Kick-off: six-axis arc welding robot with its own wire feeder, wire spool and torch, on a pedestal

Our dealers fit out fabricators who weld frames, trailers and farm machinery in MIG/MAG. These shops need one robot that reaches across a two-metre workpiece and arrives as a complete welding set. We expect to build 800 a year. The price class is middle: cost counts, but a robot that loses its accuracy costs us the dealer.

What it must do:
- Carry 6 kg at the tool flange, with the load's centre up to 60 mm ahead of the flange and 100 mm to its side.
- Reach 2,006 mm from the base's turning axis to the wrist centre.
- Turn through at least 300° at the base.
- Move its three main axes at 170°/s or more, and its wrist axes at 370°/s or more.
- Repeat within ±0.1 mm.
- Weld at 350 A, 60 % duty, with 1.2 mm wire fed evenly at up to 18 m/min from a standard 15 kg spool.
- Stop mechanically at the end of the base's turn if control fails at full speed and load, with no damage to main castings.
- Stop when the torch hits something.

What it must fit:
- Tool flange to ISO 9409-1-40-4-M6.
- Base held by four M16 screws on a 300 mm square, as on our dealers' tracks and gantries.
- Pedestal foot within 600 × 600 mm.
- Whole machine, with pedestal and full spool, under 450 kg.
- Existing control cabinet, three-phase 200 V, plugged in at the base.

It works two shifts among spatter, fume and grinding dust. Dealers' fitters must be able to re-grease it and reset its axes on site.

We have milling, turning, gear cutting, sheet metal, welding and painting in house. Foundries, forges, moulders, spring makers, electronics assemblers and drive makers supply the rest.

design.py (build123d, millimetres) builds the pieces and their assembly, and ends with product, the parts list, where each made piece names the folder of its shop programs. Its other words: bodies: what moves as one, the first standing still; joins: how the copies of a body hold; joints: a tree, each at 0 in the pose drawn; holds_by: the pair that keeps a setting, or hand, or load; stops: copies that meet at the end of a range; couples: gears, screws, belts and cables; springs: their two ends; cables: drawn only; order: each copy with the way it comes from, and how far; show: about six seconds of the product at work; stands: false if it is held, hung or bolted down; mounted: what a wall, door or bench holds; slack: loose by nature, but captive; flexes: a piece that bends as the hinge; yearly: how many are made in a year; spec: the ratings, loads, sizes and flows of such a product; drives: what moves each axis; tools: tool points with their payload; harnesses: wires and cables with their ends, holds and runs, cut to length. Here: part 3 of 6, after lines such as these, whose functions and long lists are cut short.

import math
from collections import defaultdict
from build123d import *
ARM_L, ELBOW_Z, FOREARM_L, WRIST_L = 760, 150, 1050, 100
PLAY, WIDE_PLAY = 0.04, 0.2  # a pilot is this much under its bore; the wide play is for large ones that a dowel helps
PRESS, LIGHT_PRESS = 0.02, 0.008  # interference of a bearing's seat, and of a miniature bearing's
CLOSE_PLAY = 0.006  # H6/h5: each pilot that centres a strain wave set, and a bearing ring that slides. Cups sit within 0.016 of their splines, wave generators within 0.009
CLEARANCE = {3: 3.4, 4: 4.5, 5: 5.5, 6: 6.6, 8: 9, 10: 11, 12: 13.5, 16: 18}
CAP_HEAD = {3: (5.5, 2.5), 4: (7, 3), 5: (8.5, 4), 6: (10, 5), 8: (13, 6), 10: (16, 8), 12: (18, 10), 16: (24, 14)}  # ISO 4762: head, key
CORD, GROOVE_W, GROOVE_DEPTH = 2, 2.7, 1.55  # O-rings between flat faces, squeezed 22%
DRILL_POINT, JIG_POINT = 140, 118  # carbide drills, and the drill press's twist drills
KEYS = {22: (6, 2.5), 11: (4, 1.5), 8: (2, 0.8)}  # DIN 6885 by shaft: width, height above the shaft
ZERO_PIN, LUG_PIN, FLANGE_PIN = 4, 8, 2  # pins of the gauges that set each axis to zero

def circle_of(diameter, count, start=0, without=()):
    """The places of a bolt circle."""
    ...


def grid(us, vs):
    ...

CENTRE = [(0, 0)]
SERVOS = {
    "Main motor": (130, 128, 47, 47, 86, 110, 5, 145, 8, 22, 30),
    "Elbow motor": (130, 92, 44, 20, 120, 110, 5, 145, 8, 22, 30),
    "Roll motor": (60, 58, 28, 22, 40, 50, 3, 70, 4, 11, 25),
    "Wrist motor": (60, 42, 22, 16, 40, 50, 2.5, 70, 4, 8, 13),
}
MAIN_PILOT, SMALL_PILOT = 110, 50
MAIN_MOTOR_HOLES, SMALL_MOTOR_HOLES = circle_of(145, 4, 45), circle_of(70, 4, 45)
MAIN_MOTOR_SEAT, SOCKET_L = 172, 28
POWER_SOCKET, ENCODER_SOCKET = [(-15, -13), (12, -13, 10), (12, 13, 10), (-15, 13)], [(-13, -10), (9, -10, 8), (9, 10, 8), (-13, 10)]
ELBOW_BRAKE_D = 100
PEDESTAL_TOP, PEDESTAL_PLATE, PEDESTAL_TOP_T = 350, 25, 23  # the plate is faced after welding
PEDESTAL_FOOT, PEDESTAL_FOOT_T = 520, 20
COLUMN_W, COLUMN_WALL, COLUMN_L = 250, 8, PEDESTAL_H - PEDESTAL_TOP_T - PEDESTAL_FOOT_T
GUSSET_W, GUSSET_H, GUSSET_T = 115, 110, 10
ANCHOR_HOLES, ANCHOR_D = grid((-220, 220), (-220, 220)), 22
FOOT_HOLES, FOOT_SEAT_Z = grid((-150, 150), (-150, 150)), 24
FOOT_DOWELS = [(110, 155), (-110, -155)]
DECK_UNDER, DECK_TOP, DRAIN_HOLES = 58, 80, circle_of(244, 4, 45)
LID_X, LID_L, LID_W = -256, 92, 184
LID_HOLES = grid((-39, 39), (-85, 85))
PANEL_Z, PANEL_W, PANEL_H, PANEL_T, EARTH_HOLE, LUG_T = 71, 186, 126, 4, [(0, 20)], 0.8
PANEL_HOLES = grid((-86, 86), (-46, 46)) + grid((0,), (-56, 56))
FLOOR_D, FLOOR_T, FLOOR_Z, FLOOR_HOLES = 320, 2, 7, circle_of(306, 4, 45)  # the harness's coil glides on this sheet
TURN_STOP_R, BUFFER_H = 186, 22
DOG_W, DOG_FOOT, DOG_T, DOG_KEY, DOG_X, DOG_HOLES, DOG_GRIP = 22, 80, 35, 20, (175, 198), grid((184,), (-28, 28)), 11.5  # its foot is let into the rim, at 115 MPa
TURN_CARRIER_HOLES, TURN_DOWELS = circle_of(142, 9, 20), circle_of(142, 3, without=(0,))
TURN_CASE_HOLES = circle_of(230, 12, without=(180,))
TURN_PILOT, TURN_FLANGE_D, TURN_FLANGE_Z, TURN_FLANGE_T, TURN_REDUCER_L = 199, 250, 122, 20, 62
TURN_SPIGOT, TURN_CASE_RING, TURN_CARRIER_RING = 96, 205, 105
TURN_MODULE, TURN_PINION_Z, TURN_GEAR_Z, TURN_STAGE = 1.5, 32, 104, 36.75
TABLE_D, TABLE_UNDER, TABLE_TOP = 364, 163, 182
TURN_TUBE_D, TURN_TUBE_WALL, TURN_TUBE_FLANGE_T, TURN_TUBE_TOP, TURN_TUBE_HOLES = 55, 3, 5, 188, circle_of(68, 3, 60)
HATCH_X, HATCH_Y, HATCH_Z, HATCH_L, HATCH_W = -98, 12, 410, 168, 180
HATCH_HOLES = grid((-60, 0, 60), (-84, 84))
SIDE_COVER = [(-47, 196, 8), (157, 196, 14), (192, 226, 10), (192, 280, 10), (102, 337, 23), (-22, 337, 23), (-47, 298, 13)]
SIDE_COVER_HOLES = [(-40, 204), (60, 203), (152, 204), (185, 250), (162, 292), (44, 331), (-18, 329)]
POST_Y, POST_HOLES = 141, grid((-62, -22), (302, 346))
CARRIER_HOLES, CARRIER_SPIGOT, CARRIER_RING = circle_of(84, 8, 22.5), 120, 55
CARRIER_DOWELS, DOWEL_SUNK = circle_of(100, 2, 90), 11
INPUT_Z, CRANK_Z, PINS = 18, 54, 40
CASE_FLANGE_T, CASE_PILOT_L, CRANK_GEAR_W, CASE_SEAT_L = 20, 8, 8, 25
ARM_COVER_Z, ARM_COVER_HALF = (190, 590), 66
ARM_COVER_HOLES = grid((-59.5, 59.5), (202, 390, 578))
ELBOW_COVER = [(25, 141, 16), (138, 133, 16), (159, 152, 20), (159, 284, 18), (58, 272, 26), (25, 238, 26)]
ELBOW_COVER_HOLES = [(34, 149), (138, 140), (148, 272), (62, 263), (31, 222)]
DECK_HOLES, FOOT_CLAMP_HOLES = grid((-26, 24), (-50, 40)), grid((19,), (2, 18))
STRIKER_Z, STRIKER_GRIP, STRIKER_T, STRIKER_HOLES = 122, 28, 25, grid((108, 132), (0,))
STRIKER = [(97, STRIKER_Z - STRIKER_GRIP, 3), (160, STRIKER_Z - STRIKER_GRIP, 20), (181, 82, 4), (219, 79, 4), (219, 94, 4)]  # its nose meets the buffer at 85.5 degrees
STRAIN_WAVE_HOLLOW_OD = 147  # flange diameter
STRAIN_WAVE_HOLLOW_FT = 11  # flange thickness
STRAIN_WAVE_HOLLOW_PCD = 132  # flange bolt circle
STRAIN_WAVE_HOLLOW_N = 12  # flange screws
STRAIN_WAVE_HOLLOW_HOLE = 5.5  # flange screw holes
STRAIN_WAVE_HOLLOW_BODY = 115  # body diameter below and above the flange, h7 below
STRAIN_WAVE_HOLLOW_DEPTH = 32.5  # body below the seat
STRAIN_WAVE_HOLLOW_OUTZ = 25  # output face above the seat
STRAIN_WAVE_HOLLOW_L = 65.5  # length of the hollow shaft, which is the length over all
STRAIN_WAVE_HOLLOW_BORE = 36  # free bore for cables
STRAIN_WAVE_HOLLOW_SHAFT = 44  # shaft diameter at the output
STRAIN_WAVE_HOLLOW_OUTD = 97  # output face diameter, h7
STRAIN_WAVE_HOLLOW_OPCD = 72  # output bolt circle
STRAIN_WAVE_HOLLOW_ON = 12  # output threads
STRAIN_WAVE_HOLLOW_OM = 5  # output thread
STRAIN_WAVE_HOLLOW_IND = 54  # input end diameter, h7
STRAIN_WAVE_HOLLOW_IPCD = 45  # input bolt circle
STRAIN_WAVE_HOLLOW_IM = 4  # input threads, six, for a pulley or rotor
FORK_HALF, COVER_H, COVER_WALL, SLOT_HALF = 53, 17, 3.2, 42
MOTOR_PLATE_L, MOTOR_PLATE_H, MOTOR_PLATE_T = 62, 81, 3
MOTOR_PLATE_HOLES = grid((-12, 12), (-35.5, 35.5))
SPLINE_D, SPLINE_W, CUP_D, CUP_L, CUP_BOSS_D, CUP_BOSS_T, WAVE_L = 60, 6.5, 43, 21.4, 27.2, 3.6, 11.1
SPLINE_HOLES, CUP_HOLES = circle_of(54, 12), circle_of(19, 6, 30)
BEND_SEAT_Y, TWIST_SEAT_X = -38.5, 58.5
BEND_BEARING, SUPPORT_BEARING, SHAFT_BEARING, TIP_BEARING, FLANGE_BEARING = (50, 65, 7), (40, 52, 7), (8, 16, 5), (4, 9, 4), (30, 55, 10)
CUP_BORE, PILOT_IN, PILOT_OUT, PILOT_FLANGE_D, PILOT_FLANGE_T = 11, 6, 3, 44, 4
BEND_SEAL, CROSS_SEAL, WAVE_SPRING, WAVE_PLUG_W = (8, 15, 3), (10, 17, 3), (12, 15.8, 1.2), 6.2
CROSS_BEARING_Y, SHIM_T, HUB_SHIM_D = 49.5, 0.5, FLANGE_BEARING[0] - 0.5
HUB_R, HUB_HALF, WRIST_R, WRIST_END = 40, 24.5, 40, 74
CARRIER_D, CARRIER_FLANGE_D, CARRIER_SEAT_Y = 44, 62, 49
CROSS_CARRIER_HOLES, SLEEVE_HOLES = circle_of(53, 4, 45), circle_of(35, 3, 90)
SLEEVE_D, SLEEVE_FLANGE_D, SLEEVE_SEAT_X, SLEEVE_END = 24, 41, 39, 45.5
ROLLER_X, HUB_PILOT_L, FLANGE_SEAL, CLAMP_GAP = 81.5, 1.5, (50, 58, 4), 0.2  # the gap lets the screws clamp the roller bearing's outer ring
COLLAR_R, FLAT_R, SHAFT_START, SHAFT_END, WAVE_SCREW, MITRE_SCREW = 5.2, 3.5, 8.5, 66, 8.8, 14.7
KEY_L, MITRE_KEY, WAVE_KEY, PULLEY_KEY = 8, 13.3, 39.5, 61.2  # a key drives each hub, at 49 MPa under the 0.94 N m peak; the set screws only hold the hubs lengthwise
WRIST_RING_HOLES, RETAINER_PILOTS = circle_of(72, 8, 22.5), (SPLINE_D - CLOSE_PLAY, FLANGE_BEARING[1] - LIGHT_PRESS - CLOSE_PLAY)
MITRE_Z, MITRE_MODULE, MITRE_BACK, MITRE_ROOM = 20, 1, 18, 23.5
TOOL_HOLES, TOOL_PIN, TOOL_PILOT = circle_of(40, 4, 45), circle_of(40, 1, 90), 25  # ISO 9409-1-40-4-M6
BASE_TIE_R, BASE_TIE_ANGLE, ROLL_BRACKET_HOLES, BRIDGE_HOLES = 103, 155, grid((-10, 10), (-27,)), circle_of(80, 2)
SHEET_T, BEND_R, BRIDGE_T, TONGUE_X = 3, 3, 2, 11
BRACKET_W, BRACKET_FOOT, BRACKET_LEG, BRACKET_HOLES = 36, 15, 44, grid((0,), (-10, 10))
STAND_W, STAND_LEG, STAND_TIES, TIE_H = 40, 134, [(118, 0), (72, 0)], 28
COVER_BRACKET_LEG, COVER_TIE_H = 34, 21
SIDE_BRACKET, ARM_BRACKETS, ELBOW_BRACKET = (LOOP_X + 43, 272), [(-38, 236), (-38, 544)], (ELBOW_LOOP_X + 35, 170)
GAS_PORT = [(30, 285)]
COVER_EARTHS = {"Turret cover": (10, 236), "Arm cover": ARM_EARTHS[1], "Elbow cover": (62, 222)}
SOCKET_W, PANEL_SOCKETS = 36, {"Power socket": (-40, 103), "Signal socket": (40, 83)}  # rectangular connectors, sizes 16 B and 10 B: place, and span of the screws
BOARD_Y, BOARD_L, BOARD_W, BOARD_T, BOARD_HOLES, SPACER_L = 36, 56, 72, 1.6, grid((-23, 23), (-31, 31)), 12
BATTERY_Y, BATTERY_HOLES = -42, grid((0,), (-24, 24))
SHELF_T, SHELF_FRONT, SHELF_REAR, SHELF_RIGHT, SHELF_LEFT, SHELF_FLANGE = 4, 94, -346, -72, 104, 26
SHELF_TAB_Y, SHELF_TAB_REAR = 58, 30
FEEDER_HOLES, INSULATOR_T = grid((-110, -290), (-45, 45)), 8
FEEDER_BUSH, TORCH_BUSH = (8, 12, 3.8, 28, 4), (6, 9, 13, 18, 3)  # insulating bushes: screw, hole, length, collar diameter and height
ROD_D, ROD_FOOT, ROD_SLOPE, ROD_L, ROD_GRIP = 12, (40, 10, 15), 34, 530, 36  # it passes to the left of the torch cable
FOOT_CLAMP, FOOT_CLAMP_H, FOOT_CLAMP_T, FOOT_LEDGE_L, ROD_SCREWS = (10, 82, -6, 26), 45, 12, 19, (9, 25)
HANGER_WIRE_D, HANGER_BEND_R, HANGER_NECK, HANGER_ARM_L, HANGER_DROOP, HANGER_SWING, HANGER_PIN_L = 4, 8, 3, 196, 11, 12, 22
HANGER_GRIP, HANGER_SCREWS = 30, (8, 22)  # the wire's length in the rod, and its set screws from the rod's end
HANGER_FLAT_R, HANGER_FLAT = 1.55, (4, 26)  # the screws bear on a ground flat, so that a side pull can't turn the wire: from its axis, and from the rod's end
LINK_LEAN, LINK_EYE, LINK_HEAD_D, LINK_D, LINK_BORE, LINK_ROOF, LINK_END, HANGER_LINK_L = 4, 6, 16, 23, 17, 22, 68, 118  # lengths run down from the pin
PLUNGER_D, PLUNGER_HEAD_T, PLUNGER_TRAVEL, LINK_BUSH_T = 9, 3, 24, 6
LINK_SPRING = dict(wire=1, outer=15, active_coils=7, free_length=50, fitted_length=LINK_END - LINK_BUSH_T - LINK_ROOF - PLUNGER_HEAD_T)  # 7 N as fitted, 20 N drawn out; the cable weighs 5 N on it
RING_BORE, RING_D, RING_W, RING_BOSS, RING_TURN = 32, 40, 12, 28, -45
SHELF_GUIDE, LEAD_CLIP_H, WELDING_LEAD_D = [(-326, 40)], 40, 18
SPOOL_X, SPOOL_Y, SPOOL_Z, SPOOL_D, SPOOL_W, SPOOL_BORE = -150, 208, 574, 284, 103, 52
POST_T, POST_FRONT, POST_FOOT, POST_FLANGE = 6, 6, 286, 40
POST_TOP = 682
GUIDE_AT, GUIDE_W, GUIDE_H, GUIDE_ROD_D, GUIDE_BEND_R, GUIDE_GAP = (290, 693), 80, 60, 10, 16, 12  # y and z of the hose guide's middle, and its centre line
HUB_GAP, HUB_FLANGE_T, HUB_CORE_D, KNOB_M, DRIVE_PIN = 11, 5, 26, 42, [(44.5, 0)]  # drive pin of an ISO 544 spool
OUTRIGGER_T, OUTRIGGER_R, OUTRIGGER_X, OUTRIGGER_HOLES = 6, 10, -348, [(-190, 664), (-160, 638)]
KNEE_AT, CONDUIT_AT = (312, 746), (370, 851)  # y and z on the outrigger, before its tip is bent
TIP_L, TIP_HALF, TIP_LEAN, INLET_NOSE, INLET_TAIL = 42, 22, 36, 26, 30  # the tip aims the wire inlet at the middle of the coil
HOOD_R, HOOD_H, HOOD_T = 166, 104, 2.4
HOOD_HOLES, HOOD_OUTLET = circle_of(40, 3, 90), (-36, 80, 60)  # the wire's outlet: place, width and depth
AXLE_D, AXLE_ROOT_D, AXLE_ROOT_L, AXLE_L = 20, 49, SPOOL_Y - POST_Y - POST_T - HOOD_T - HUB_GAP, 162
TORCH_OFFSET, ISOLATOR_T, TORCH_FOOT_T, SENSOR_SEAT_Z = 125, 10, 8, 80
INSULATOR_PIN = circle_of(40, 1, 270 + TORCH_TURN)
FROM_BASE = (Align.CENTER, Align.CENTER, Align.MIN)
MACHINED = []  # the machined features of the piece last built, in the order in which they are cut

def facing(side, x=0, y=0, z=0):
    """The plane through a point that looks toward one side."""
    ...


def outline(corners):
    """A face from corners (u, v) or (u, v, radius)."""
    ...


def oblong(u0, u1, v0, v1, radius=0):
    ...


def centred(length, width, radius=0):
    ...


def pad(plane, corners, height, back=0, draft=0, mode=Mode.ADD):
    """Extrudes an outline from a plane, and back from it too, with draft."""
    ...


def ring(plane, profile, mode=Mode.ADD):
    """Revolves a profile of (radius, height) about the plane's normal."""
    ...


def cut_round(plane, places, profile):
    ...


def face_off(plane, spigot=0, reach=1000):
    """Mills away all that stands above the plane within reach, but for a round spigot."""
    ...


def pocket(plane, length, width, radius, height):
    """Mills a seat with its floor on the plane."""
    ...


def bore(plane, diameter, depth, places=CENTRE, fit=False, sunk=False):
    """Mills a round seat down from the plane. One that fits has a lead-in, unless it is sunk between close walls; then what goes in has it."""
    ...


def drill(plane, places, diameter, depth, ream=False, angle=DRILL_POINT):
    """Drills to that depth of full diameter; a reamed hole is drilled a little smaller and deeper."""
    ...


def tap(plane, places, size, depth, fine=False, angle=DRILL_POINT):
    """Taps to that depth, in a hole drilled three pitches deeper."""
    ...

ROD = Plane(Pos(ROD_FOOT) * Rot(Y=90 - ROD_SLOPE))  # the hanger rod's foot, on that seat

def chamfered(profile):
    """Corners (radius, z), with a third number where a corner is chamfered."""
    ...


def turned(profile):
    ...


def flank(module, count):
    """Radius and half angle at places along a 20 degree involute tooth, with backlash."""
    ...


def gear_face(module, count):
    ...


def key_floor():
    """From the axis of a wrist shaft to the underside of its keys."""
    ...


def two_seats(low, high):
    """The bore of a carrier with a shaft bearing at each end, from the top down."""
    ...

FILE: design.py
def make_cross_carrier():  # it slides into the support bearing by hand, which keeps 0.010 to 0.028 of its clearance
    low, r, seat = HUB_HALF - SUPPORT_BEARING[2], (CARRIER_D - CLOSE_PLAY) / 2, (SUPPORT_BEARING[0] - CLOSE_PLAY) / 2
    with BuildPart() as carrier:
        turned([(seat, low, 0.5), (seat, HUB_HALF), (r, HUB_HALF, 0.5), (r, CARRIER_SEAT_Y), (CARRIER_FLANGE_D / 2, CARRIER_SEAT_Y, 0.3),
                (CARRIER_FLANGE_D / 2, FORK_HALF, 0.3), (CROSS_SEAL[1] / 2, FORK_HALF, 0.3), (CROSS_SEAL[1] / 2, CROSS_BEARING_Y), *two_seats(low, CROSS_BEARING_Y)])
        drill(facing("+Z", z=FORK_HALF), CROSS_CARRIER_HOLES, CLEARANCE[4], 5)
    return carrier.part


def make_twist_sleeve():
    low, r = MITRE_BACK - 0.5, (SLEEVE_D - CLOSE_PLAY) / 2
    with BuildPart() as sleeve:
        turned([(r, low, 0.5), (r, SLEEVE_SEAT_X), (SLEEVE_FLANGE_D / 2, SLEEVE_SEAT_X, 0.3), (SLEEVE_FLANGE_D / 2, SLEEVE_SEAT_X + 3, 0.3), (12, SLEEVE_SEAT_X + 3), (12, SLEEVE_END, 0.3), *two_seats(low, SLEEVE_END)])
        drill(facing("+Z", z=SLEEVE_SEAT_X + 3), SLEEVE_HOLES, CLEARANCE[3], 4)
    return sleeve.part

def make_bearing_retainer():
    (spigot, r), top = (d / 2 for d in RETAINER_PILOTS), WRIST_END + 3
    with BuildPart() as retainer:
        turned([(23.5, WRIST_END - 3, 0.3), (spigot, WRIST_END - 3, 0.5), (spigot, WRIST_END), (WRIST_R, WRIST_END, 0.3), (WRIST_R, top, 0.3), (r, top),
                (r, ROLLER_X, 0.5), (23.5, ROLLER_X, 0.3)])
        drill(facing("+Z", z=top), WRIST_RING_HOLES, CLEARANCE[4], 4)
    return retainer.part


def make_bearing_ring():
    r, low, lip, end = (FLANGE_BEARING[1] - LIGHT_PRESS) / 2, WRIST_END + 3, ROLLER_X + FLANGE_BEARING[2], WRIST_L - 3
    with BuildPart() as part:
        turned([(r, low + CLAMP_GAP, 0.5), (WRIST_R, low + CLAMP_GAP, 0.3), (WRIST_R, low + 7, 0.5), (32, low + 7), (32, end, 0.7), (FLANGE_SEAL[1] / 2, end, 0.3), (FLANGE_SEAL[1] / 2, end - FLANGE_SEAL[2]),
                (25.5, end - FLANGE_SEAL[2]), (25.5, lip), (r, lip)])
        drill(facing("-Z", z=low + CLAMP_GAP), WRIST_RING_HOLES, CLEARANCE[4], 8)
        drill(facing("+X", 32, 0, lip - 1), CENTRE, FLANGE_PIN, 2, ream=True)
    return part.part


def make_output_hub():
    r, pilot, seat = FLANGE_BEARING[0] / 2, (CUP_BORE - CLOSE_PLAY) / 2, TWIST_SEAT_X + CUP_L
    with BuildPart() as hub:
        turned([(0, seat - 3), (pilot, seat - 3, 0.3), (pilot, seat), (r + 3, seat, 0.3), (r + 3, ROLLER_X), (r, ROLLER_X), (r, ROLLER_X + HUB_PILOT_L, 0.3), (0, ROLLER_X + HUB_PILOT_L)])
        drill(facing("+Z", z=ROLLER_X + HUB_PILOT_L), CUP_HOLES, CLEARANCE[5], 4)
    return hub.part


def make_tool_flange():  # ISO 9409-1-40-4-M6; its threads end outside the sealed bearing, and the lip seal keeps spatter off that
    r, low, lip = (FLANGE_BEARING[0] + LIGHT_PRESS) / 2, ROLLER_X + HUB_PILOT_L + SHIM_T, ROLLER_X + FLANGE_BEARING[2]
    with BuildPart() as flange:
        turned([(0, low), (r, low, 0.5), (r, lip), (r + 1.8, lip), (r + 1.8, lip + 0.5), (FLANGE_SEAL[0] / 2, lip + 0.5, 0.7), (FLANGE_SEAL[0] / 2, WRIST_L, 0.5),
                (TOOL_PILOT / 2, WRIST_L, 0.5), (TOOL_PILOT / 2, WRIST_L - 4), (0, WRIST_L - 4)])
        tap(facing("-Z", z=lip + 0.5), TOOL_HOLES, 6, 10.5)
        drill(facing("+Z", z=WRIST_L), TOOL_PIN, 6, 5, ream=True)
        tap(facing("-Z", z=low), CUP_HOLES, 5, 7)
        drill(facing("+X", FLANGE_SEAL[0] / 2, 0, WRIST_L - 1.8), CENTRE, FLANGE_PIN, 2, ream=True)
    return flange.part


def make_torch_insulator():
    r = (TOOL_PILOT - PLAY) / 2
    with BuildPart() as disc:
        turned([(0, -3), (r, -3, 0.5), (r, 0), (29, 0, 0.5), (29, ISOLATOR_T, 0.5), (0, ISOLATOR_T)])
        bore(facing("+Z", z=ISOLATOR_T), TORCH_BUSH[1], TORCH_BUSH[2] - TORCH_FOOT_T + 0.5, TOOL_HOLES)  # the bushes reach in, for 6 mm of creepage
        drill(facing("+Z", z=ISOLATOR_T), TOOL_HOLES, CLEARANCE[6], ISOLATOR_T + 1)
        drill(facing("+Z", z=ISOLATOR_T), TOOL_PIN + INSULATOR_PIN, 6, ISOLATOR_T + 1, ream=True)
    return disc.part


def make_spool_axle():
    with BuildPart() as axle:
        turned([(0, 0), (AXLE_ROOT_D / 2, 0, 1), (AXLE_ROOT_D / 2, AXLE_ROOT_L, 0.5), (AXLE_D / 2 - PLAY, AXLE_ROOT_L), (AXLE_D / 2 - PLAY, AXLE_L, 1), (0, AXLE_L)])
        tap(facing("+Z", z=AXLE_L), CENTRE, 8, 18)
        tap(facing("-Z"), CENTRE, 12, 24)
        tap(facing("+Z", z=AXLE_ROOT_L), HOOD_HOLES, 4, 9)
    return axle.part


# Pieces from flat bar
def billet(x0, x1, y0, y1, z0, z1):
    """A length of bar, sawn across x."""
    solid = Solid.make_box(x1 - x0, y1 - y0, z1 - z0, Plane((x0, y0, z0)))
    MACHINED.append(dict(kind="saw", solid=solid))
    add(solid)


def make_turn_dog():  # a tooth on a long foot; z runs down from the floor of its keyway
    with BuildPart() as dog:
        billet(*DOG_X, -DOG_FOOT / 2, DOG_FOOT / 2, 0, DOG_T)
        for side in (-1, 1):
            pocket(facing("+Z", TURN_STOP_R, side * (DOG_W / 2 + 18), DOG_KEY), 44, 36, 9, DOG_T - DOG_KEY)
        bore(facing("+Z", z=DOG_KEY), 14, DOG_KEY - DOG_GRIP, DOG_HOLES)
        drill(facing("+Z", z=DOG_GRIP), DOG_HOLES, CLEARANCE[8], DOG_GRIP + 0.3)
    return dog.part


def make_hanger_foot():  # it holds the rod by its plain shank
    rear, front, right, left = FOOT_CLAMP
    mouth, ledge = ROD.offset(ROD_GRIP), facing("+Z", z=SHELF_T + FOOT_CLAMP_T)
    with BuildPart() as foot:
        billet(*FOOT_CLAMP, SHELF_T, SHELF_T + FOOT_CLAMP_H)
        tap(facing("+Y", y=left), [((ROD.origin + ROD.z_dir * along).X, -(ROD.origin + ROD.z_dir * along).Z) for along in ROD_SCREWS], 8, 14)
        face_off(mouth)
        drill(mouth, CENTRE, ROD_D, ROD_GRIP, ream=True)
        pocket(facing("+Z", rear, (left + right) / 2, ledge.origin.Z), 2 * FOOT_LEDGE_L, left - right + 22, 9, FOOT_CLAMP_H - FOOT_CLAMP_T)
        drill(ledge, FOOT_CLAMP_HOLES, CLEARANCE[8], FOOT_CLAMP_T + 0.3)
    return foot.part


# Sheet and plate
def sheet(corners, thickness, holes=(), windows=(), bend=None, tab=None):
    """A blank on z = 0 with round holes (places, diameter) and windows. bend: the x at which it folds up square, and the inside radius.
    tab: a short bend that comes first; a frame at the middle of its start with x along the tab, its width, inside radius and angle."""
    cut = [Wire.make_circle(d / 2, Plane((u, v, 0))) for places, d in holes for u, v in places] + [outline(window).outer_wire() for window in windows]
    blank = Solid.extrude(Face(outline(corners).outer_wire(), cut), (0, 0, thickness))
    MACHINED.append(dict(kind="sheet", corners=corners, thickness=thickness, holes=holes, windows=windows, bend=bend, tab=tab, solid=blank))
    if tab:
        blank = folded(blank, thickness, *tab)
    add(folded(blank, thickness, Pos(bend[0], 0), 4000, bend[1], 90) if bend else blank)


def allowance(thickness, radius, angle):
    return math.radians(angle) * (radius + bend_factor(radius, thickness) * thickness)


def fold(thickness, start, radius, angle):
    """The move that a bend gives to what lies beyond it."""
    return start * Pos(0, 0, radius + thickness) * Rot(Y=-angle) * Pos(-allowance(thickness, radius, angle), 0, -radius - thickness) * start.inverse()


def folded(blank, thickness, start, width, radius, angle):
    beyond = lambda x: start * Pos(x, -width / 2, -200) * Solid.make_box(1000, width, 400)
    root = (blank & beyond(0)).faces().sort_by(Axis(start.position, Plane(start).x_dir))[0]
    knee = Solid.revolve(root, angle, Axis((start * Pos(0, 0, radius + thickness)).position, -Plane(start).y_dir))
    return (blank - beyond(0)) + [knee, fold(thickness, start, radius, angle) * (blank & beyond(allowance(thickness, radius, angle)))]


def bend_factor(radius, thickness):
    return 0.38 if radius <= thickness else 0.43


def leg_start(start, radius, thickness):
    """Add this to a height on the bent leg for its x on the blank."""
    return start + allowance(thickness, radius, 90) - radius - thickness


def shifted(places, u, v):
    return [(p[0] + u, p[1] + v, *p[2:]) for p in places]


def make_pedestal_foot():
    with BuildPart() as plate:
        sheet(centred(PEDESTAL_FOOT, PEDESTAL_FOOT, 20), PEDESTAL_FOOT_T)
        drill(facing("+Z", z=PEDESTAL_FOOT_T), ANCHOR_HOLES, ANCHOR_D, PEDESTAL_FOOT_T + 1)
    return plate.part


def make_pedestal_top():
    seat = facing("+Z", z=PEDESTAL_TOP_T)
    with BuildPart() as plate:
        sheet(centred(PEDESTAL_TOP, PEDESTAL_TOP, 10), PEDESTAL_PLATE)
        face_off(seat)
        tap(seat, FOOT_HOLES, 16, PEDESTAL_TOP_T + 4)
        drill(seat, FOOT_DOWELS, 10, 10, ream=True)
    return plate.part


def make_pedestal_column():
    with BuildPart() as column:
        with BuildSketch():
            RectangleRounded(COLUMN_W, COLUMN_W, 2 * COLUMN_WALL)
            RectangleRounded(COLUMN_W - 2 * COLUMN_WALL, COLUMN_W - 2 * COLUMN_WALL, COLUMN_WALL, mode=Mode.SUBTRACT)
        extrude(amount=COLUMN_L)
    return column.part


def make_gusset():
    with BuildPart() as gusset:
        sheet([(12, 0), (GUSSET_W, 0), (GUSSET_W, 15), (15, GUSSET_H), (0, GUSSET_H), (0, 12)], GUSSET_T)
    return gusset.part


def socket_holes(span):
    return grid((-16, 16), (-span / 2, span / 2))


def make_connector_plate():
    with BuildPart() as plate:
        sheet(centred(PANEL_W, PANEL_H, 5), PANEL_T, [(PANEL_HOLES, CLEARANCE[4])], [shifted(centred(SOCKET_W, span - 17, 3), u, 0) for u, span in PANEL_SOCKETS.values()])
        tap(facing("+Z", z=PANEL_T), EARTH_HOLE + [hole for u, span in PANEL_SOCKETS.values() for hole in shifted(socket_holes(span), u, 0)], 4, PANEL_T + 2)
    return plate.part


def make_base_floor():
    with BuildPart() as floor:
        sheet(centred(FLOOR_D, FLOOR_D, FLOOR_D / 2), FLOOR_T, [(FLOOR_HOLES, CLEARANCE[4])])
    return floor.part


def make_battery_lid():
    with BuildPart() as lid:
        sheet(centred(LID_L, LID_W, 6), SHEET_T, [(LID_HOLES, CLEARANCE[4]), (shifted(BOARD_HOLES, 0, BOARD_Y) + shifted(BATTERY_HOLES, 0, BATTERY_Y), CLEARANCE[3])])
    return lid.part


def make_turret_lid():
    with BuildPart() as lid:
        sheet(centred(HATCH_L, HATCH_W, 8), SHEET_T, [(HATCH_HOLES, CLEARANCE[4])])
    return lid.part


def earth_thread(cover):
    tap(facing("+Z", z=SHEET_T), [COVER_EARTHS[cover]], 4, SHEET_T + 2)


def make_turret_cover():
    with BuildPart() as cover:
        sheet(SIDE_COVER, SHEET_T, [(SIDE_COVER_HOLES, CLEARANCE[5]), (GAS_PORT, 16.5), (shifted(BRACKET_HOLES, *SIDE_BRACKET), CLEARANCE[3])])
        earth_thread("Turret cover")
    return cover.part


def make_arm_cover():
    with BuildPart() as cover:
        sheet(oblong(-ARM_COVER_HALF, ARM_COVER_HALF, *ARM_COVER_Z, 8), SHEET_T, [(ARM_COVER_HOLES, CLEARANCE[5]), *((shifted(BRACKET_HOLES, *at), CLEARANCE[3]) for at in ARM_BRACKETS)])
        earth_thread("Arm cover")
    return cover.part


def make_elbow_cover():
    with BuildPart() as cover:
        sheet(ELBOW_COVER, SHEET_T, [(ELBOW_COVER_HOLES, CLEARANCE[5]), (shifted(BRACKET_HOLES, *ELBOW_BRACKET), CLEARANCE[3])])
        earth_thread("Elbow cover")
    return cover.part


def make_motor_plate():  # its slots let the belt be tightened
    with BuildPart() as plate:
        sheet(centred(MOTOR_PLATE_L, MOTOR_PLATE_H, 8), MOTOR_PLATE_T, [(CENTRE, SMALL_PILOT + 0.3), (SMALL_MOTOR_HOLES, CLEARANCE[4])],
              [shifted(centred(8.5, CLEARANCE[4], CLEARANCE[4] / 2), *at) for at in MOTOR_PLATE_HOLES])
    return plate.part


def tie_bracket(width, leg, ties, holes=(), span=9):
    """An angle with four slots in its leg for each cable tie; a tie is given by its height and its place along the bend."""
    to_flat = leg_start(BRACKET_FOOT, BEND_R, SHEET_T)
    slots = [shifted(centred(*((3.5, 9) if u else (9, 3.5)), 1.5), to_flat + height + u, along + v) for height, along in ties for u, v in ((-span, 0), (span, 0), (0, -10), (0, 10))]
    sheet(oblong(-7, to_flat + leg, -width / 2, width / 2, 4), SHEET_T, holes, slots, (BRACKET_FOOT, BEND_R))


def make_cable_bracket():
    with BuildPart() as bracket:
        tie_bracket(BRACKET_W, BRACKET_LEG, [(TIE_H, 0)], [(BRACKET_HOLES, CLEARANCE[4])])
    return bracket.part


def make_cover_bracket():
    with BuildPart() as bracket:
        tie_bracket(BRACKET_W, COVER_BRACKET_LEG, [(COVER_TIE_H + 1, 0)], span=6)
        tap(facing("-Z"), BRACKET_HOLES, 3, SHEET_T + 2)
    return bracket.part


def make_cable_stand():
    with BuildPart() as stand:
        tie_bracket(STAND_W, STAND_LEG, STAND_TIES, [(BRACKET_HOLES, CLEARANCE[4])])
    return stand.part


def make_cable_bridge():
    with BuildPart() as bridge:
        half = [(-4.5, 43.5, 3.5), (4.5, 43.5, 3.5), (4.5, 5, 1), (28, 5, 1), (28, 8, 1), (33, 8, 2)]  # a bar with a tongue for the tie
        sheet(half + [(u, -v, r) for u, v, r in half[::-1]], BRIDGE_T, [([(v, u) for u, v in BRIDGE_HOLES], CLEARANCE[3])], bend=(TONGUE_X, BRIDGE_T))
    return bridge.part


def make_end_washer():
    with BuildPart() as washer:
        sheet(centred(30, 30, 15), SHEET_T, [(CENTRE, CLEARANCE[6])])
    return washer.part


def make_carrier_shim():  # the thickness is chosen for each wrist, to take up the end play of its two bearings and 0.01 more
    with BuildPart() as shim:
        sheet(centred(CARRIER_FLANGE_D, CARRIER_FLANGE_D, CARRIER_FLANGE_D / 2), SHIM_T, [(CENTRE, CARRIER_D + 0.5), (CROSS_CARRIER_HOLES, CLEARANCE[4])])
    return shim.part


def make_hub_shim():  # the cup's screws clamp hub and tool flange solid on it. The thickness is chosen for each wrist, to nip the roller bearing's inner ring by 0.01
    with BuildPart() as shim:
        sheet(centred(HUB_SHIM_D, HUB_SHIM_D, HUB_SHIM_D / 2), SHIM_T, [(CUP_HOLES, CLEARANCE[5])])
    return shim.part


def make_elbow_striker():  # x runs forward, y up
    seat = facing("+Y", 0, STRIKER_Z, STRIKER_T / 2)
    with BuildPart() as striker:
        sheet([*STRIKER, (158, STRIKER_Z + 2, 4), (STRIKER[0][0], STRIKER_Z + 2, 3)], STRIKER_T)
        face_off(seat)
        drill(seat, STRIKER_HOLES, CLEARANCE[10], STRIKER_GRIP + 1)
    return striker.part


def make_feeder_shelf():  # x runs to the robot's left, y forward, z down
    end, tab = SHELF_LEFT + SHELF_FLANGE + 6, SHELF_TAB_Y + SHELF_FLANGE + 10
    with BuildPart() as shelf:
        sheet([(SHELF_RIGHT, SHELF_REAR, 8), (end, SHELF_REAR, 4), (end, -22, 4), (74, -22, 8), (SHELF_TAB_Y - 6, SHELF_TAB_REAR - 10, 4), (SHELF_TAB_Y - 6, SHELF_TAB_REAR, 3),
               (tab, SHELF_TAB_REAR, 4), (tab, SHELF_FRONT, 4), (SHELF_RIGHT, SHELF_FRONT, 8)], SHELF_T,
              [([(v, u) for u, v in spots], d) for spots, d in ((DECK_HOLES + FOOT_CLAMP_HOLES + SHELF_GUIDE, CLEARANCE[8]), (FEEDER_HOLES, FEEDER_BUSH[1] + 0.5))],
              bend=(SHELF_LEFT, SHELF_T), tab=(Pos(SHELF_TAB_Y, (SHELF_TAB_REAR + SHELF_FRONT) / 2), SHELF_FRONT - SHELF_TAB_REAR + 2, SHELF_T, 90))
    return shelf.part


def make_feeder_insulator():
    with BuildPart() as plate:
        sheet(oblong(-310, -90, -62, 62, 8), INSULATOR_T, [(FEEDER_HOLES, CLEARANCE[8])])
    return plate.part


def make_spool_post():  # x runs forward, y down, z to the robot's left
    end = POST_FRONT + POST_FLANGE + 10
    with BuildPart() as post:
        sheet([(-84, -POST_FOOT, 8), (end, -POST_FOOT, 5), (end, -528, 5), (POST_FRONT - 12, -528, 8), (SPOOL_X + 30, -SPOOL_Z - 56, 30), (SPOOL_X - 14, -POST_TOP, 14), (SPOOL_X - 58, -POST_TOP, 14),
               (SPOOL_X - 58, -SPOOL_Z + 30, 30), (-84, -440, 60)], POST_T,
              [([(u, -v) for u, v in POST_HOLES], CLEARANCE[10]), ([(SPOOL_X, -SPOOL_Z)], CLEARANCE[12])], bend=(POST_FRONT, 8))
        tap(facing("-Z"), OUTRIGGER_HOLES, 6, POST_T + 3)
    return post.part


def outrigger_blank():
    """Where the outrigger's bend starts, and the frames of its knee, of its tip's bend and of its wire inlet, all on the blank."""
    start = -OUTRIGGER_X - OUTRIGGER_R - OUTRIGGER_T
    (knee, low), (tip, high) = shifted([KNEE_AT, CONDUIT_AT], leg_start(start, OUTRIGGER_R, OUTRIGGER_T) + OUTRIGGER_T - POST_Y, 0)
    inlet = Pos(tip, high) * Rot(Z=math.degrees(math.atan2(high - low, tip - knee)))
    return start, Pos(knee, low), inlet * Pos(-TIP_L, 0), inlet


def make_outrigger():  # x runs to the rear, y up, z to the robot's left
    start, corner, lean, inlet = outrigger_blank()
    out, low, slope = corner.position.X, corner.position.Y, math.radians(inlet.orientation.Z)
    knee = lambda rise, side: (out + rise / math.tan(slope) - side / math.sin(slope), low + rise, 20)
    tip = lambda along, side: tuple((inlet * Pos(along, side)).position)[:2]
    with BuildPart() as arm:
        sheet([(144, 622, 8), (230, 622, 20), (310, low - 30, 20), knee(-30, -TIP_HALF), (*tip(TIP_HALF, -TIP_HALF), 10), (*tip(TIP_HALF, TIP_HALF), 10), knee(10, TIP_HALF),
               (300, low + 10, 20), (144, 660, 8)], OUTRIGGER_T, [([(-u, v) for u, v in OUTRIGGER_HOLES], CLEARANCE[6]), ([tip(0, 0)], 16.5)],
              bend=(start, OUTRIGGER_R), tab=(lean, 70, OUTRIGGER_R, TIP_LEAN))
    return arm.part


def hood_form(height, wall=0):
    """The inside of the hood up to a height, or its outside if the wall is given."""
    radius = lambda z: HOOD_R + wall + (z - HOOD_H) * math.tan(math.radians(4))
    return [(0, HOOD_T - wall), (radius(HOOD_T - wall), HOOD_T - wall, 14 + wall), (radius(height), height), (0, height)]


def make_spool_hood():
    with BuildPart() as hood:
        ring(Plane.XY, hood_form(HOOD_H, HOOD_T))
        ring(Plane.XY, hood_form(HOOD_H), Mode.SUBTRACT)
        MACHINED.append(dict(kind="form", solid=hood.part))
        drill(facing("+Z", z=HOOD_T), HOOD_HOLES, CLEARANCE[4], HOOD_T + 0.1)
        bore(facing("+Z", z=HOOD_T), HUB_CORE_D + 1, HOOD_T + 0.5)
        pocket(facing("-Y", HOOD_OUTLET[0], 30 - HOOD_R, HOOD_H), HOOD_OUTLET[1], 2 * HOOD_OUTLET[2], 10, 36)
    return hood.part


def strand(path, diameter):
    sweep(Face(Wire.make_circle(diameter / 2, Plane(path @ 0, z_dir=path % 0))), path)


def make_hose_guide():  # a loop of round bar, whose two ends are welded to the outrigger
    with BuildPart() as guide:
        with BuildLine() as path:
            a, b = GUIDE_W / 2, GUIDE_H / 2
            FilletPolyline((GUIDE_GAP / 2, b), (a, b), (a, -b), (-a, -b), (-a, b), (-GUIDE_GAP / 2, b), radius=GUIDE_BEND_R)
        strand(path.wire(), GUIDE_ROD_D)
    return guide.part


def make_hanger_rod():
    with BuildPart() as rod:
        Cylinder(ROD_D / 2, ROD_L, align=FROM_BASE)
        drill(facing("+Z", z=ROD_L), CENTRE, HANGER_WIRE_D, HANGER_GRIP, angle=JIG_POINT)
        tap(facing("-Y", y=-ROD_D / 2), [(0, ROD_L - back) for back in HANGER_SCREWS], 4, 6, angle=JIG_POINT)
    return rod.part


def hanger_pin():
    """Where the spring wire's pin starts, from the rod's end; z runs along the pin, to the robot's right."""
    r = HANGER_BEND_R
    return Pos(r, 0, HANGER_NECK) * Rot(Y=ROD_SLOPE + HANGER_DROOP) * Pos(-r, -r, HANGER_ARM_L + r) * Rot(X=90)


def make_hanger_arm():  # spring wire: z runs along the rod, from its end
    r, pin = HANGER_BEND_R, lambda *place: (hanger_pin() * Pos(*place)).position
    with BuildPart() as arm:
        with BuildLine() as path:
            root = Line((0, 0, -HANGER_GRIP), (0, 0, HANGER_NECK))
            TangentArc(root @ 1, pin(0, -HANGER_ARM_L - r, -r), tangent=root % 1)
            reach = Line(pin(0, -HANGER_ARM_L - r, -r), pin(0, -r, -r))
            TangentArc(reach @ 1, pin(0, 0, 0), tangent=reach % 1)
            Line(pin(0, 0, 0), pin(0, 0, HANGER_PIN_L))
        strand(path.wire(), HANGER_WIRE_D)
        pad(facing("-Y", y=-HANGER_FLAT_R), oblong(-HANGER_WIRE_D, HANGER_WIRE_D, -HANGER_FLAT[1], -HANGER_FLAT[0]), HANGER_WIRE_D, mode=Mode.SUBTRACT)
    return arm.part


def make_link_barrel():  # it hangs on the wire's pin by a wide eye, and swings every way; z runs down from there, as in the plunger and the bush
    head, r = LINK_HEAD_D / 2, LINK_D / 2
    with BuildPart() as barrel:
        turned([(0, -9), (head, -9, 2), (head, LINK_ROOF - 4), (r, LINK_ROOF - 4, 2), (r, LINK_END, 1), (LINK_BORE / 2, LINK_END, 0.3), (LINK_BORE / 2, LINK_ROOF), (0, LINK_ROOF)])
        drill(facing("+Y", 0, head, (LINK_EYE - HANGER_WIRE_D) / 2), CENTRE, LINK_EYE, LINK_HEAD_D + 1)
    return barrel.part


def make_link_plunger():
    head, r, end = LINK_BORE / 2 - 0.1, PLUNGER_D / 2 - 0.05, HANGER_LINK_L - RING_BOSS
    with BuildPart() as plunger:
        turned([(0, LINK_ROOF), (head, LINK_ROOF, 0.8), (head, LINK_ROOF + PLUNGER_HEAD_T), (r, LINK_ROOF + PLUNGER_HEAD_T), (r, end, 0.5), (0, end)])
        tap(facing("+Z", z=end), CENTRE, 5, 10)
    return plunger.part


def make_link_bush():  # it seats the spring, guides the plunger and stops it before the coils close
    tight, seat, top = LINK_BORE / 2 + PRESS, LINK_END - LINK_BUSH_T, LINK_ROOF + PLUNGER_HEAD_T + PLUNGER_TRAVEL
    with BuildPart() as bush:
        turned([(PLUNGER_D / 2, top, 0.4), (6, top, 0.3), (6, seat), (tight, seat, 0.5), (tight, LINK_END, 0.3), (PLUNGER_D / 2, LINK_END, 0.4)])
    return bush.part


def make_link_spring():
    return plain_ring(LINK_SPRING["outer"] - 2 * LINK_SPRING["wire"], LINK_SPRING["outer"], LINK_SPRING["fitted_length"])


def make_battery_board():
    with BuildPart() as board:
        with BuildSketch():
            Rectangle(BOARD_L, BOARD_W)
            with Locations(*BOARD_HOLES):
                Circle(1.6, mode=Mode.SUBTRACT)
        extrude(amount=BOARD_T)
    return board.part


# Bought units. A servo motor's face is z = 0, with its shaft toward +z and its sockets toward +y, but for a small one's encoder socket, toward -y
def sleeve(inner, outer, low, high, edge=0, plane=Plane.XY, mode=Mode.ADD):
    """A round or hollow length, by its diameters."""
    broken = (edge,) if edge else ()
    ring(plane, chamfered([(inner / 2, low), (outer / 2, low, *broken), (outer / 2, high, *broken), (inner / 2, high)]), mode)


def holes(places, diameter, low, high, plane=Plane.XY):
    cut_round(plane, places, [(0, low), (diameter / 2, low), (diameter / 2, high), (0, high)])


def ring_groove(size, face):
    """The groove for an O-ring of that bore, in the face at that height."""
    sleeve(size + CORD - GROOVE_W, size + CORD + GROOVE_W, face - GROOVE_DEPTH, face + GROOVE_DEPTH, mode=Mode.SUBTRACT)


def block(x0, x1, y0, y1, z0, z1, radius=0):
    pad(facing("+Z", z=z0), oblong(x0, x1, y0, y1, radius), z1 - z0)


def screw_heads(plane, places, size):
    """The heads of a bought unit's own screws."""
    head, key = CAP_HEAD[size]
    for u, v in places:
        seat = Plane(plane.location * Pos(u, v))
        sleeve(0, head, -1, size, size / 10, seat)
        pad(seat.offset(size / 2), circle_of(key / math.cos(math.pi / 6), 6), size / 2, mode=Mode.SUBTRACT)


def hub_keyway(side=1):
    """The keyway through a hub on a wrist shaft, toward +y or -y."""
    width, rise = KEYS[SHAFT_BEARING[0]]
    pad(Plane.XY, oblong(-width / 2, width / 2, *sorted((0, side * (SHAFT_BEARING[0] / 2 + rise + 0.2)))), MITRE_BACK, MITRE_BACK, mode=Mode.SUBTRACT)


def shaft_key(plane):
    width = KEYS[SHAFT_BEARING[0]][0]
    pad(plane, centred(width, KEY_L, width / 2), width)


def make_shaft_key():  # DIN 6885 A
    with BuildPart() as key:
        shaft_key(Plane.XY)
    return key.part


def motor_section(square):
    """A motor's frame, with its corners hollowed for the screws."""
    a, b, c = square / 2, square * 0.31, square * 0.325
    quarter = [(a, b, square / 40), (c, c, square / 12), (b, a, square / 40)]
    return [(u * cs - v * sn, u * sn + v * cs, r) for cs, sn in ((1, 0), (0, 1), (-1, 0), (0, -1)) for u, v, r in quarter]


def sockets_of(motor):
    """The middles of a motor's power and encoder sockets."""
    square, stator, brake, encoder, cap = SERVOS[motor][:5]
    if square > 100:
        return (0, square / 2 + 14, 24 - stator), (0, square / 2 + 12, -stator - brake / 2)
    return (0, cap / 2 + 5, -stator - brake - encoder / 2), (0, -cap / 2 - 5, -stator - brake - encoder / 2)


def angled_socket(middle, section):
    pad(facing("+X", *middle), section, SOCKET_L / 2, SOCKET_L / 2)


def servo_stator(motor):
    square, stator, brake, encoder, cap, pilot, pilot_h, circle, size, shaft, shaft_l = SERVOS[motor]
    with BuildPart() as part:
        pad(Plane.XY, centred(square, square, square / 6), 0, square / 10)
        pad(facing("-Z", z=-square / 10), motor_section(square), stator - square / 10)
        sleeve(0, pilot - PLAY, 0, pilot_h, 0.4)
        holes(circle_of(circle, 4, 45), size if motor == "Wrist motor" else CLEARANCE[size], -square / 10, 0)
        holes(CENTRE, shaft + 3.1, -stator, pilot_h)
        holes(CENTRE, square / 2 + 1, -stator, -square / 8)
        if square > 100:
            angled_socket(sockets_of(motor)[0], POWER_SOCKET)
    return part.part


def servo_rotor(motor):
    square, stator, brake, encoder, cap, pilot, pilot_h, circle, size, shaft, shaft_l = SERVOS[motor]
    with BuildPart() as part:
        sleeve(0, shaft + 3, -stator - brake - encoder / 2, math.ceil(pilot_h) + 1)
        sleeve(0, shaft, 0, shaft_l, 0.5)
        sleeve(0, square / 2, 2 - stator, -square / 8 - 0.1)
        if shaft > SHAFT_BEARING[0]:
            block(0, shaft / 2 + KEYS[shaft][1], 0.01 - KEYS[shaft][0] / 2, KEYS[shaft][0] / 2 - 0.01, 6.5, 19.5)
        else:
            shaft_key(facing("+Y", 0, key_floor(), PULLEY_KEY - FORK_HALF))
            pad(facing("+X", FLAT_R, 0, shaft_l - 4), centred(shaft, 8), 2, mode=Mode.SUBTRACT)
        if square > 100:
            holes(CENTRE, 6, shaft_l - 22, shaft_l)
    return part.part


def servo_brake(motor):
    square, stator, brake, shaft = *SERVOS[motor][:3], SERVOS[motor][9]
    with BuildPart() as part:
        pad(facing("-Z", z=-stator), motor_section(square), brake)
        chamfer(part.edges().group_by(Axis.Z)[0], square / 60)
        chamfer(part.edges().group_by(Axis.Z)[-1], 0.8)  # seam to the stator
        holes(CENTRE, shaft + 3.1, -stator - brake, -stator)
        if square > 100:
            angled_socket(sockets_of(motor)[1], ENCODER_SOCKET)
            screw_heads(facing("-Z", z=-stator - brake), circle_of(133, 4, 30), 5)
    return part.part


def servo_encoder(motor):
    square, stator, brake, encoder, cap, shaft = *SERVOS[motor][:5], SERVOS[motor][9]
    top, end = -stator - brake, -stator - brake - encoder
    with BuildPart() as part:
        if square > 100:
            foot = cap / 2 + 9
            ring(Plane.XY, [(0, top), (foot, top), (foot, top - 9), (foot - 1, top - 10), (foot, top - 11), (foot, top - 14), (cap / 2 - 1, top - 14), (cap / 2 - 2, end, 5),
                            (cap / 2 - 12, end), (cap / 2 - 13, end + 1.5), (0, end + 1.5)])
            screw_heads(facing("-Z", z=top - 14), circle_of(foot + cap / 2, 4, 45), 3)
        else:
            sleeve(0, cap, end, top, 1)
            block(-SOCKET_L / 2, SOCKET_L / 2, -cap / 2 - 10, cap / 2 + 10, end + 0.5, top - 0.5, 1)
        holes(CENTRE, shaft + 4, top - encoder / 2 - 0.1, top)
    return part.part

def make_elbow_motor_stator():  # one smooth frame, which houses the brake too
    square, stator, brake, encoder, cap, pilot, pilot_h, circle, size, shaft, shaft_l = SERVOS["Elbow motor"]
    with BuildPart() as part:
        pad(facing("-Z"), [(u, v, 30) for u, v in circle_of(square / math.cos(math.pi / 8), 8, 22.5)], stator + brake)
        fillet(part.edges().group_by(Axis.Z)[0], 2)
        pad(Plane.XY, centred(square, square, square / 6), 0, square / 10)
        sleeve(0, pilot - PLAY, 0, pilot_h, 0.4)
        holes(MAIN_MOTOR_HOLES, CLEARANCE[size], -square / 10, 0)
        holes(CENTRE, shaft + 3.1, -stator, pilot_h)
        holes(CENTRE, square / 2 + 1, -stator, -square / 8)
        holes(CENTRE, ELBOW_BRAKE_D, -stator - brake, -stator)
        for middle, section in zip(sockets_of("Elbow motor"), (POWER_SOCKET, ENCODER_SOCKET)):
            angled_socket(middle, section)
    return part.part


def make_elbow_motor_brake():
    square, stator, brake, shaft = *SERVOS["Elbow motor"][:3], SERVOS["Elbow motor"][9]
    with BuildPart() as part:
        sleeve(shaft + 3.1, ELBOW_BRAKE_D, -stator - brake, -stator)
    return part.part


def make_elbow_motor_encoder():
    square, stator, brake, encoder, cap, shaft = *SERVOS["Elbow motor"][:5], SERVOS["Elbow motor"][9]
    r, seat = cap / 2, facing("-Z", z=-stator - brake)
    with BuildPart() as part:
        ring(seat, [(0, 0), (r, 0), (r - 1, encoder, 5), (r - 11, encoder), (r - 12, encoder - 1.5), (0, encoder - 1.5)])
        holes(CENTRE, shaft + 4, 0, encoder / 2 + 0.1, seat)
    return part.part


# Reducers. A cycloidal reducer stands on its carrier's face; its discs and pins aren't drawn
def make_turn_reducer_case():
    with BuildPart() as case:
        sleeve(176.1, TURN_PILOT - PLAY, 6, TURN_REDUCER_L, 0.7)
        sleeve(190, TURN_FLANGE_D, TURN_FLANGE_Z - DECK_TOP - TURN_FLANGE_T, TURN_FLANGE_Z - DECK_TOP, 1)
        sleeve(160.1, 180, 20.05, 43.95)
        ring_groove(TURN_CASE_RING, TURN_FLANGE_Z - DECK_TOP)
        holes(TURN_CASE_HOLES, CLEARANCE[10], 0, TURN_REDUCER_L)
    return case.part


def make_turn_reducer_carrier():
    with BuildPart() as carrier:
        sleeve(71, 176, 0, TURN_REDUCER_L, 1)
        sleeve(71, TURN_SPIGOT - PLAY, -4, 1, 0.5)
        sleeve(160, 180, 20, 44, mode=Mode.SUBTRACT)
        holes(CENTRE, 90, 30, 40)  # race of the centre gear's bearing
        ring_groove(TURN_CARRIER_RING, 0)
        holes(TURN_CARRIER_HOLES, 12, 0, 22)
        holes(TURN_DOWELS, 10, 0, DOWEL_SUNK)
    return carrier.part


def make_turn_centre_gear():
    with BuildPart() as gear:
        extrude(Pos(0, 0, TABLE_TOP - DECK_TOP - 30) * gear_face(TURN_MODULE, TURN_GEAR_Z), 15, dir=(0, 0, 1))
        sleeve(0, 70.9, 20, TURN_REDUCER_L + 1)
        sleeve(0, 89.9, 30.05, 39.95)
        sleeve(0, 84, TURN_REDUCER_L + 0.05, TABLE_TOP - DECK_TOP - 29)
        holes(CENTRE, TURN_TUBE_D + 4, 0, 100)
    return gear.part


def crank_radius(joint):
    return joint["module"] * (INPUT_Z + CRANK_Z) / 2


def reducer_case(joint):
    face, inner = joint["carrier"] - joint["arm"], 2 * crank_radius(joint) + joint["module"] * CRANK_Z
    with BuildPart() as case:
        sleeve(inner + 0.1, joint["pilot"] - PLAY, 6, face + CASE_PILOT_L, 0.7)
        sleeve(inner + 4, joint["flange"], face - CASE_FLANGE_T, face, 1)
        sleeve(inner - 11.9, inner + 2, 24.05, face - 8.05)
        ring_groove(joint["ring"], face)
        holes(joint["holes"], joint["case_m"], face - CASE_FLANGE_T, face)
        holes(joint["dowels"], 8, face - 10, face)
    return case.part


def reducer_carrier(joint):
    face, outer = joint["carrier"] - joint["arm"], 2 * crank_radius(joint) + joint["module"] * CRANK_Z
    with BuildPart() as carrier:
        sleeve(38, outer, 0, face + CASE_PILOT_L, 1)
        sleeve(38, CARRIER_SPIGOT - PLAY, -3, 1, 0.5)
        sleeve(outer - 12, outer + 2, 24, face - 8, mode=Mode.SUBTRACT)
        ring_groove(CARRIER_RING, -3)
        holes(CARRIER_HOLES, joint["carrier_m"], -3, 22)
        holes(CARRIER_DOWELS, 10, -3, DOWEL_SUNK - 3)
        holes(circle_of(2 * crank_radius(joint), 2), 20.06, 26, face + CASE_PILOT_L)
    return carrier.part


def reducer_crank(joint):
    top = joint["carrier"] - joint["arm"] + CASE_PILOT_L + 1
    with BuildPart() as crank:
        extrude(Pos(0, 0, top) * gear_face(joint["module"], CRANK_Z), CRANK_GEAR_W, dir=(0, 0, 1))
        sleeve(0, 20, 26.05, top + 1)
    return crank.part


def make_strain_wave_hollow_housing():
    up = (Align.CENTER, Align.CENTER, Align.MIN)
    with BuildPart() as case:
        with Locations((0, 0, -STRAIN_WAVE_HOLLOW_DEPTH)):
            Cylinder(STRAIN_WAVE_HOLLOW_BODY / 2, STRAIN_WAVE_HOLLOW_DEPTH + STRAIN_WAVE_HOLLOW_OUTZ - 1, align=up)
        chamfer(case.edges().filter_by(GeomType.CIRCLE), 0.8)
        Cylinder(STRAIN_WAVE_HOLLOW_OD / 2, STRAIN_WAVE_HOLLOW_FT, align=up)
        with Locations((0, 0, STRAIN_WAVE_HOLLOW_FT)):
            with PolarLocations(STRAIN_WAVE_HOLLOW_PCD / 2, STRAIN_WAVE_HOLLOW_N):
                Hole(STRAIN_WAVE_HOLLOW_HOLE / 2, STRAIN_WAVE_HOLLOW_FT)
        with BuildSketch(Plane.XY.offset(0.2 * STRAIN_WAVE_HOLLOW_DEPTH - STRAIN_WAVE_HOLLOW_DEPTH)):  # joint of the input cover
            Circle(STRAIN_WAVE_HOLLOW_BODY / 2 + 1)
            Circle(STRAIN_WAVE_HOLLOW_BODY / 2 - 0.4, mode=Mode.SUBTRACT)
        extrude(amount=0.5, mode=Mode.SUBTRACT)
        with Locations((0, 0, -STRAIN_WAVE_HOLLOW_DEPTH)):
            with PolarLocations(0.43 * STRAIN_WAVE_HOLLOW_BODY, 6, start_angle=30):  # sunk screws of the cover
                Cylinder(0.035 * STRAIN_WAVE_HOLLOW_BODY, 4, mode=Mode.SUBTRACT)
        with Locations((0, 0, 2)):  # the output turns in here, on its rollers
            Cylinder(STRAIN_WAVE_HOLLOW_OUTD / 2 + 0.45, STRAIN_WAVE_HOLLOW_OUTZ, align=up, mode=Mode.SUBTRACT)
        Hole(STRAIN_WAVE_HOLLOW_SHAFT / 2 + 0.45)
    return case.part


def make_strain_wave_hollow_output():
    with BuildPart() as disc:
        with Locations((0, 0, 2.3)):
            Cylinder(STRAIN_WAVE_HOLLOW_OUTD / 2, STRAIN_WAVE_HOLLOW_OUTZ - 2.3, align=(Align.CENTER, Align.CENTER, Align.MIN))
        chamfer(disc.edges().filter_by(GeomType.CIRCLE), 0.5)
        with Locations((0, 0, STRAIN_WAVE_HOLLOW_OUTZ)):
            with PolarLocations(STRAIN_WAVE_HOLLOW_OPCD / 2, STRAIN_WAVE_HOLLOW_ON):
                Hole(STRAIN_WAVE_HOLLOW_OM / 2, 1.5 * STRAIN_WAVE_HOLLOW_OM)
            Cylinder(STRAIN_WAVE_HOLLOW_SHAFT / 2 + 2.5, 2, mode=Mode.SUBTRACT)  # seat of the shaft's seal
        Hole(STRAIN_WAVE_HOLLOW_SHAFT / 2 + 0.45)
    return disc.part


def make_strain_wave_hollow_input_shaft():
    low, up = STRAIN_WAVE_HOLLOW_OUTZ + 1 - STRAIN_WAVE_HOLLOW_L, (Align.CENTER, Align.CENTER, Align.MIN)
    with BuildPart() as shaft:
        with Locations((0, 0, low)):
            Cylinder(STRAIN_WAVE_HOLLOW_SHAFT / 2, STRAIN_WAVE_HOLLOW_L, align=up)
            Cylinder(STRAIN_WAVE_HOLLOW_IND / 2, -STRAIN_WAVE_HOLLOW_DEPTH - 0.4 - low, align=up)
        with Locations((0, 0, low)):
            with PolarLocations(STRAIN_WAVE_HOLLOW_IPCD / 2, 6):
                Cylinder(STRAIN_WAVE_HOLLOW_IM / 2, 9, mode=Mode.SUBTRACT)
        Hole(STRAIN_WAVE_HOLLOW_BORE / 2)
        chamfer(shaft.faces().sort_by(Axis.Z)[-1].edges(), 0.5)
    return shaft.part


def make_circular_spline():  # its seat is z = 0, with the cup below; the fine teeth are drawn smooth
    with BuildPart() as spline:
        sleeve(CUP_D + 0.3, SPLINE_D - CLOSE_PLAY, 0, SPLINE_W, 0.5)
        holes(SPLINE_HOLES, 3.5, 0, SPLINE_W)
    return spline.part


def make_flexspline():
    r, boss = CUP_D / 2, CUP_BOSS_D / 2
    with BuildPart() as cup:
        ring(Plane.XY, [(CUP_BORE / 2, 0.5 - CUP_L), (CUP_BORE / 2 + 0.5, -CUP_L), (boss, -CUP_L), (boss, 0.5 - CUP_L), (r, 0.5 - CUP_L, 2), (r, SPLINE_W), (r - 0.8, SPLINE_W), (r - 0.8, 1.2 - CUP_L, 1.3),
                        (boss, 1.2 - CUP_L), (boss, CUP_BOSS_T - CUP_L), (CUP_BORE / 2, CUP_BOSS_T - CUP_L)])
        holes(CUP_HOLES, CLEARANCE[5], -CUP_L, 0)
    return cup.part


def wave_generator(flat):  # its hub has a keyway and a set screw, or a bore with a flat
    with BuildPart() as plug:
        sleeve(SHAFT_BEARING[0], CUP_D - 1.7, 0, WAVE_PLUG_W, 0.3)
        sleeve(SHAFT_BEARING[0], 18.8, 0, WAVE_L)
        sleeve(33, 38, SPLINE_W / 2, SPLINE_W, mode=Mode.SUBTRACT)
        ring(Plane.XY, [(0, WAVE_L - 0.3), (4, WAVE_L - 0.3), (4.3, WAVE_L), (0, WAVE_L)], Mode.SUBTRACT)
        if flat:
            block(FLAT_R + 0.02, 6, -3, 3, 0, 9)
        else:
            holes(CENTRE, 3, 0, 10, facing("+X", z=WAVE_SCREW))
            hub_keyway(-1)
    return plug.part


def make_mitre_gear():  # its cone's apex is the origin
    cone = MITRE_MODULE * MITRE_Z / math.sqrt(2)
    side = [(r * math.cos(a) - cone, r * math.sin(a) - 0.03) for r, a in flank(MITRE_MODULE, MITRE_Z * math.sqrt(2))]
    side = [(-1.7, side[0][1]), *side[1:]]
    place = lambda height, across=0, share=1: Vector(cone + height, across * math.sqrt(2), cone - height) * (share / math.sqrt(2))
    tooth = Solid.make_loft([Wire.make_polygon([place(h, w, share) for h, w in side] + [place(h, -w, share) for h, w in side[::-1]]) for share in (0.99, 0.71)], ruled=True)
    heel, toe, back = place(-1.3), place(-1.3, share=0.7), place(-2.8)
    with BuildPart() as gear:
        ring(Plane.XY, [(4, toe.Z), (toe.X, toe.Z), (heel.X, heel.Z), (back.X, back.Z), (back.X, MITRE_BACK - 0.7), (COLLAR_R, MITRE_BACK - 0.7), (COLLAR_R, MITRE_BACK), (4, MITRE_BACK)])
        with PolarLocations(0, MITRE_Z):
            add(tooth)
        holes(CENTRE, 3, 0, 10, facing("+X", z=MITRE_SCREW))
        hub_keyway()
    return gear.part
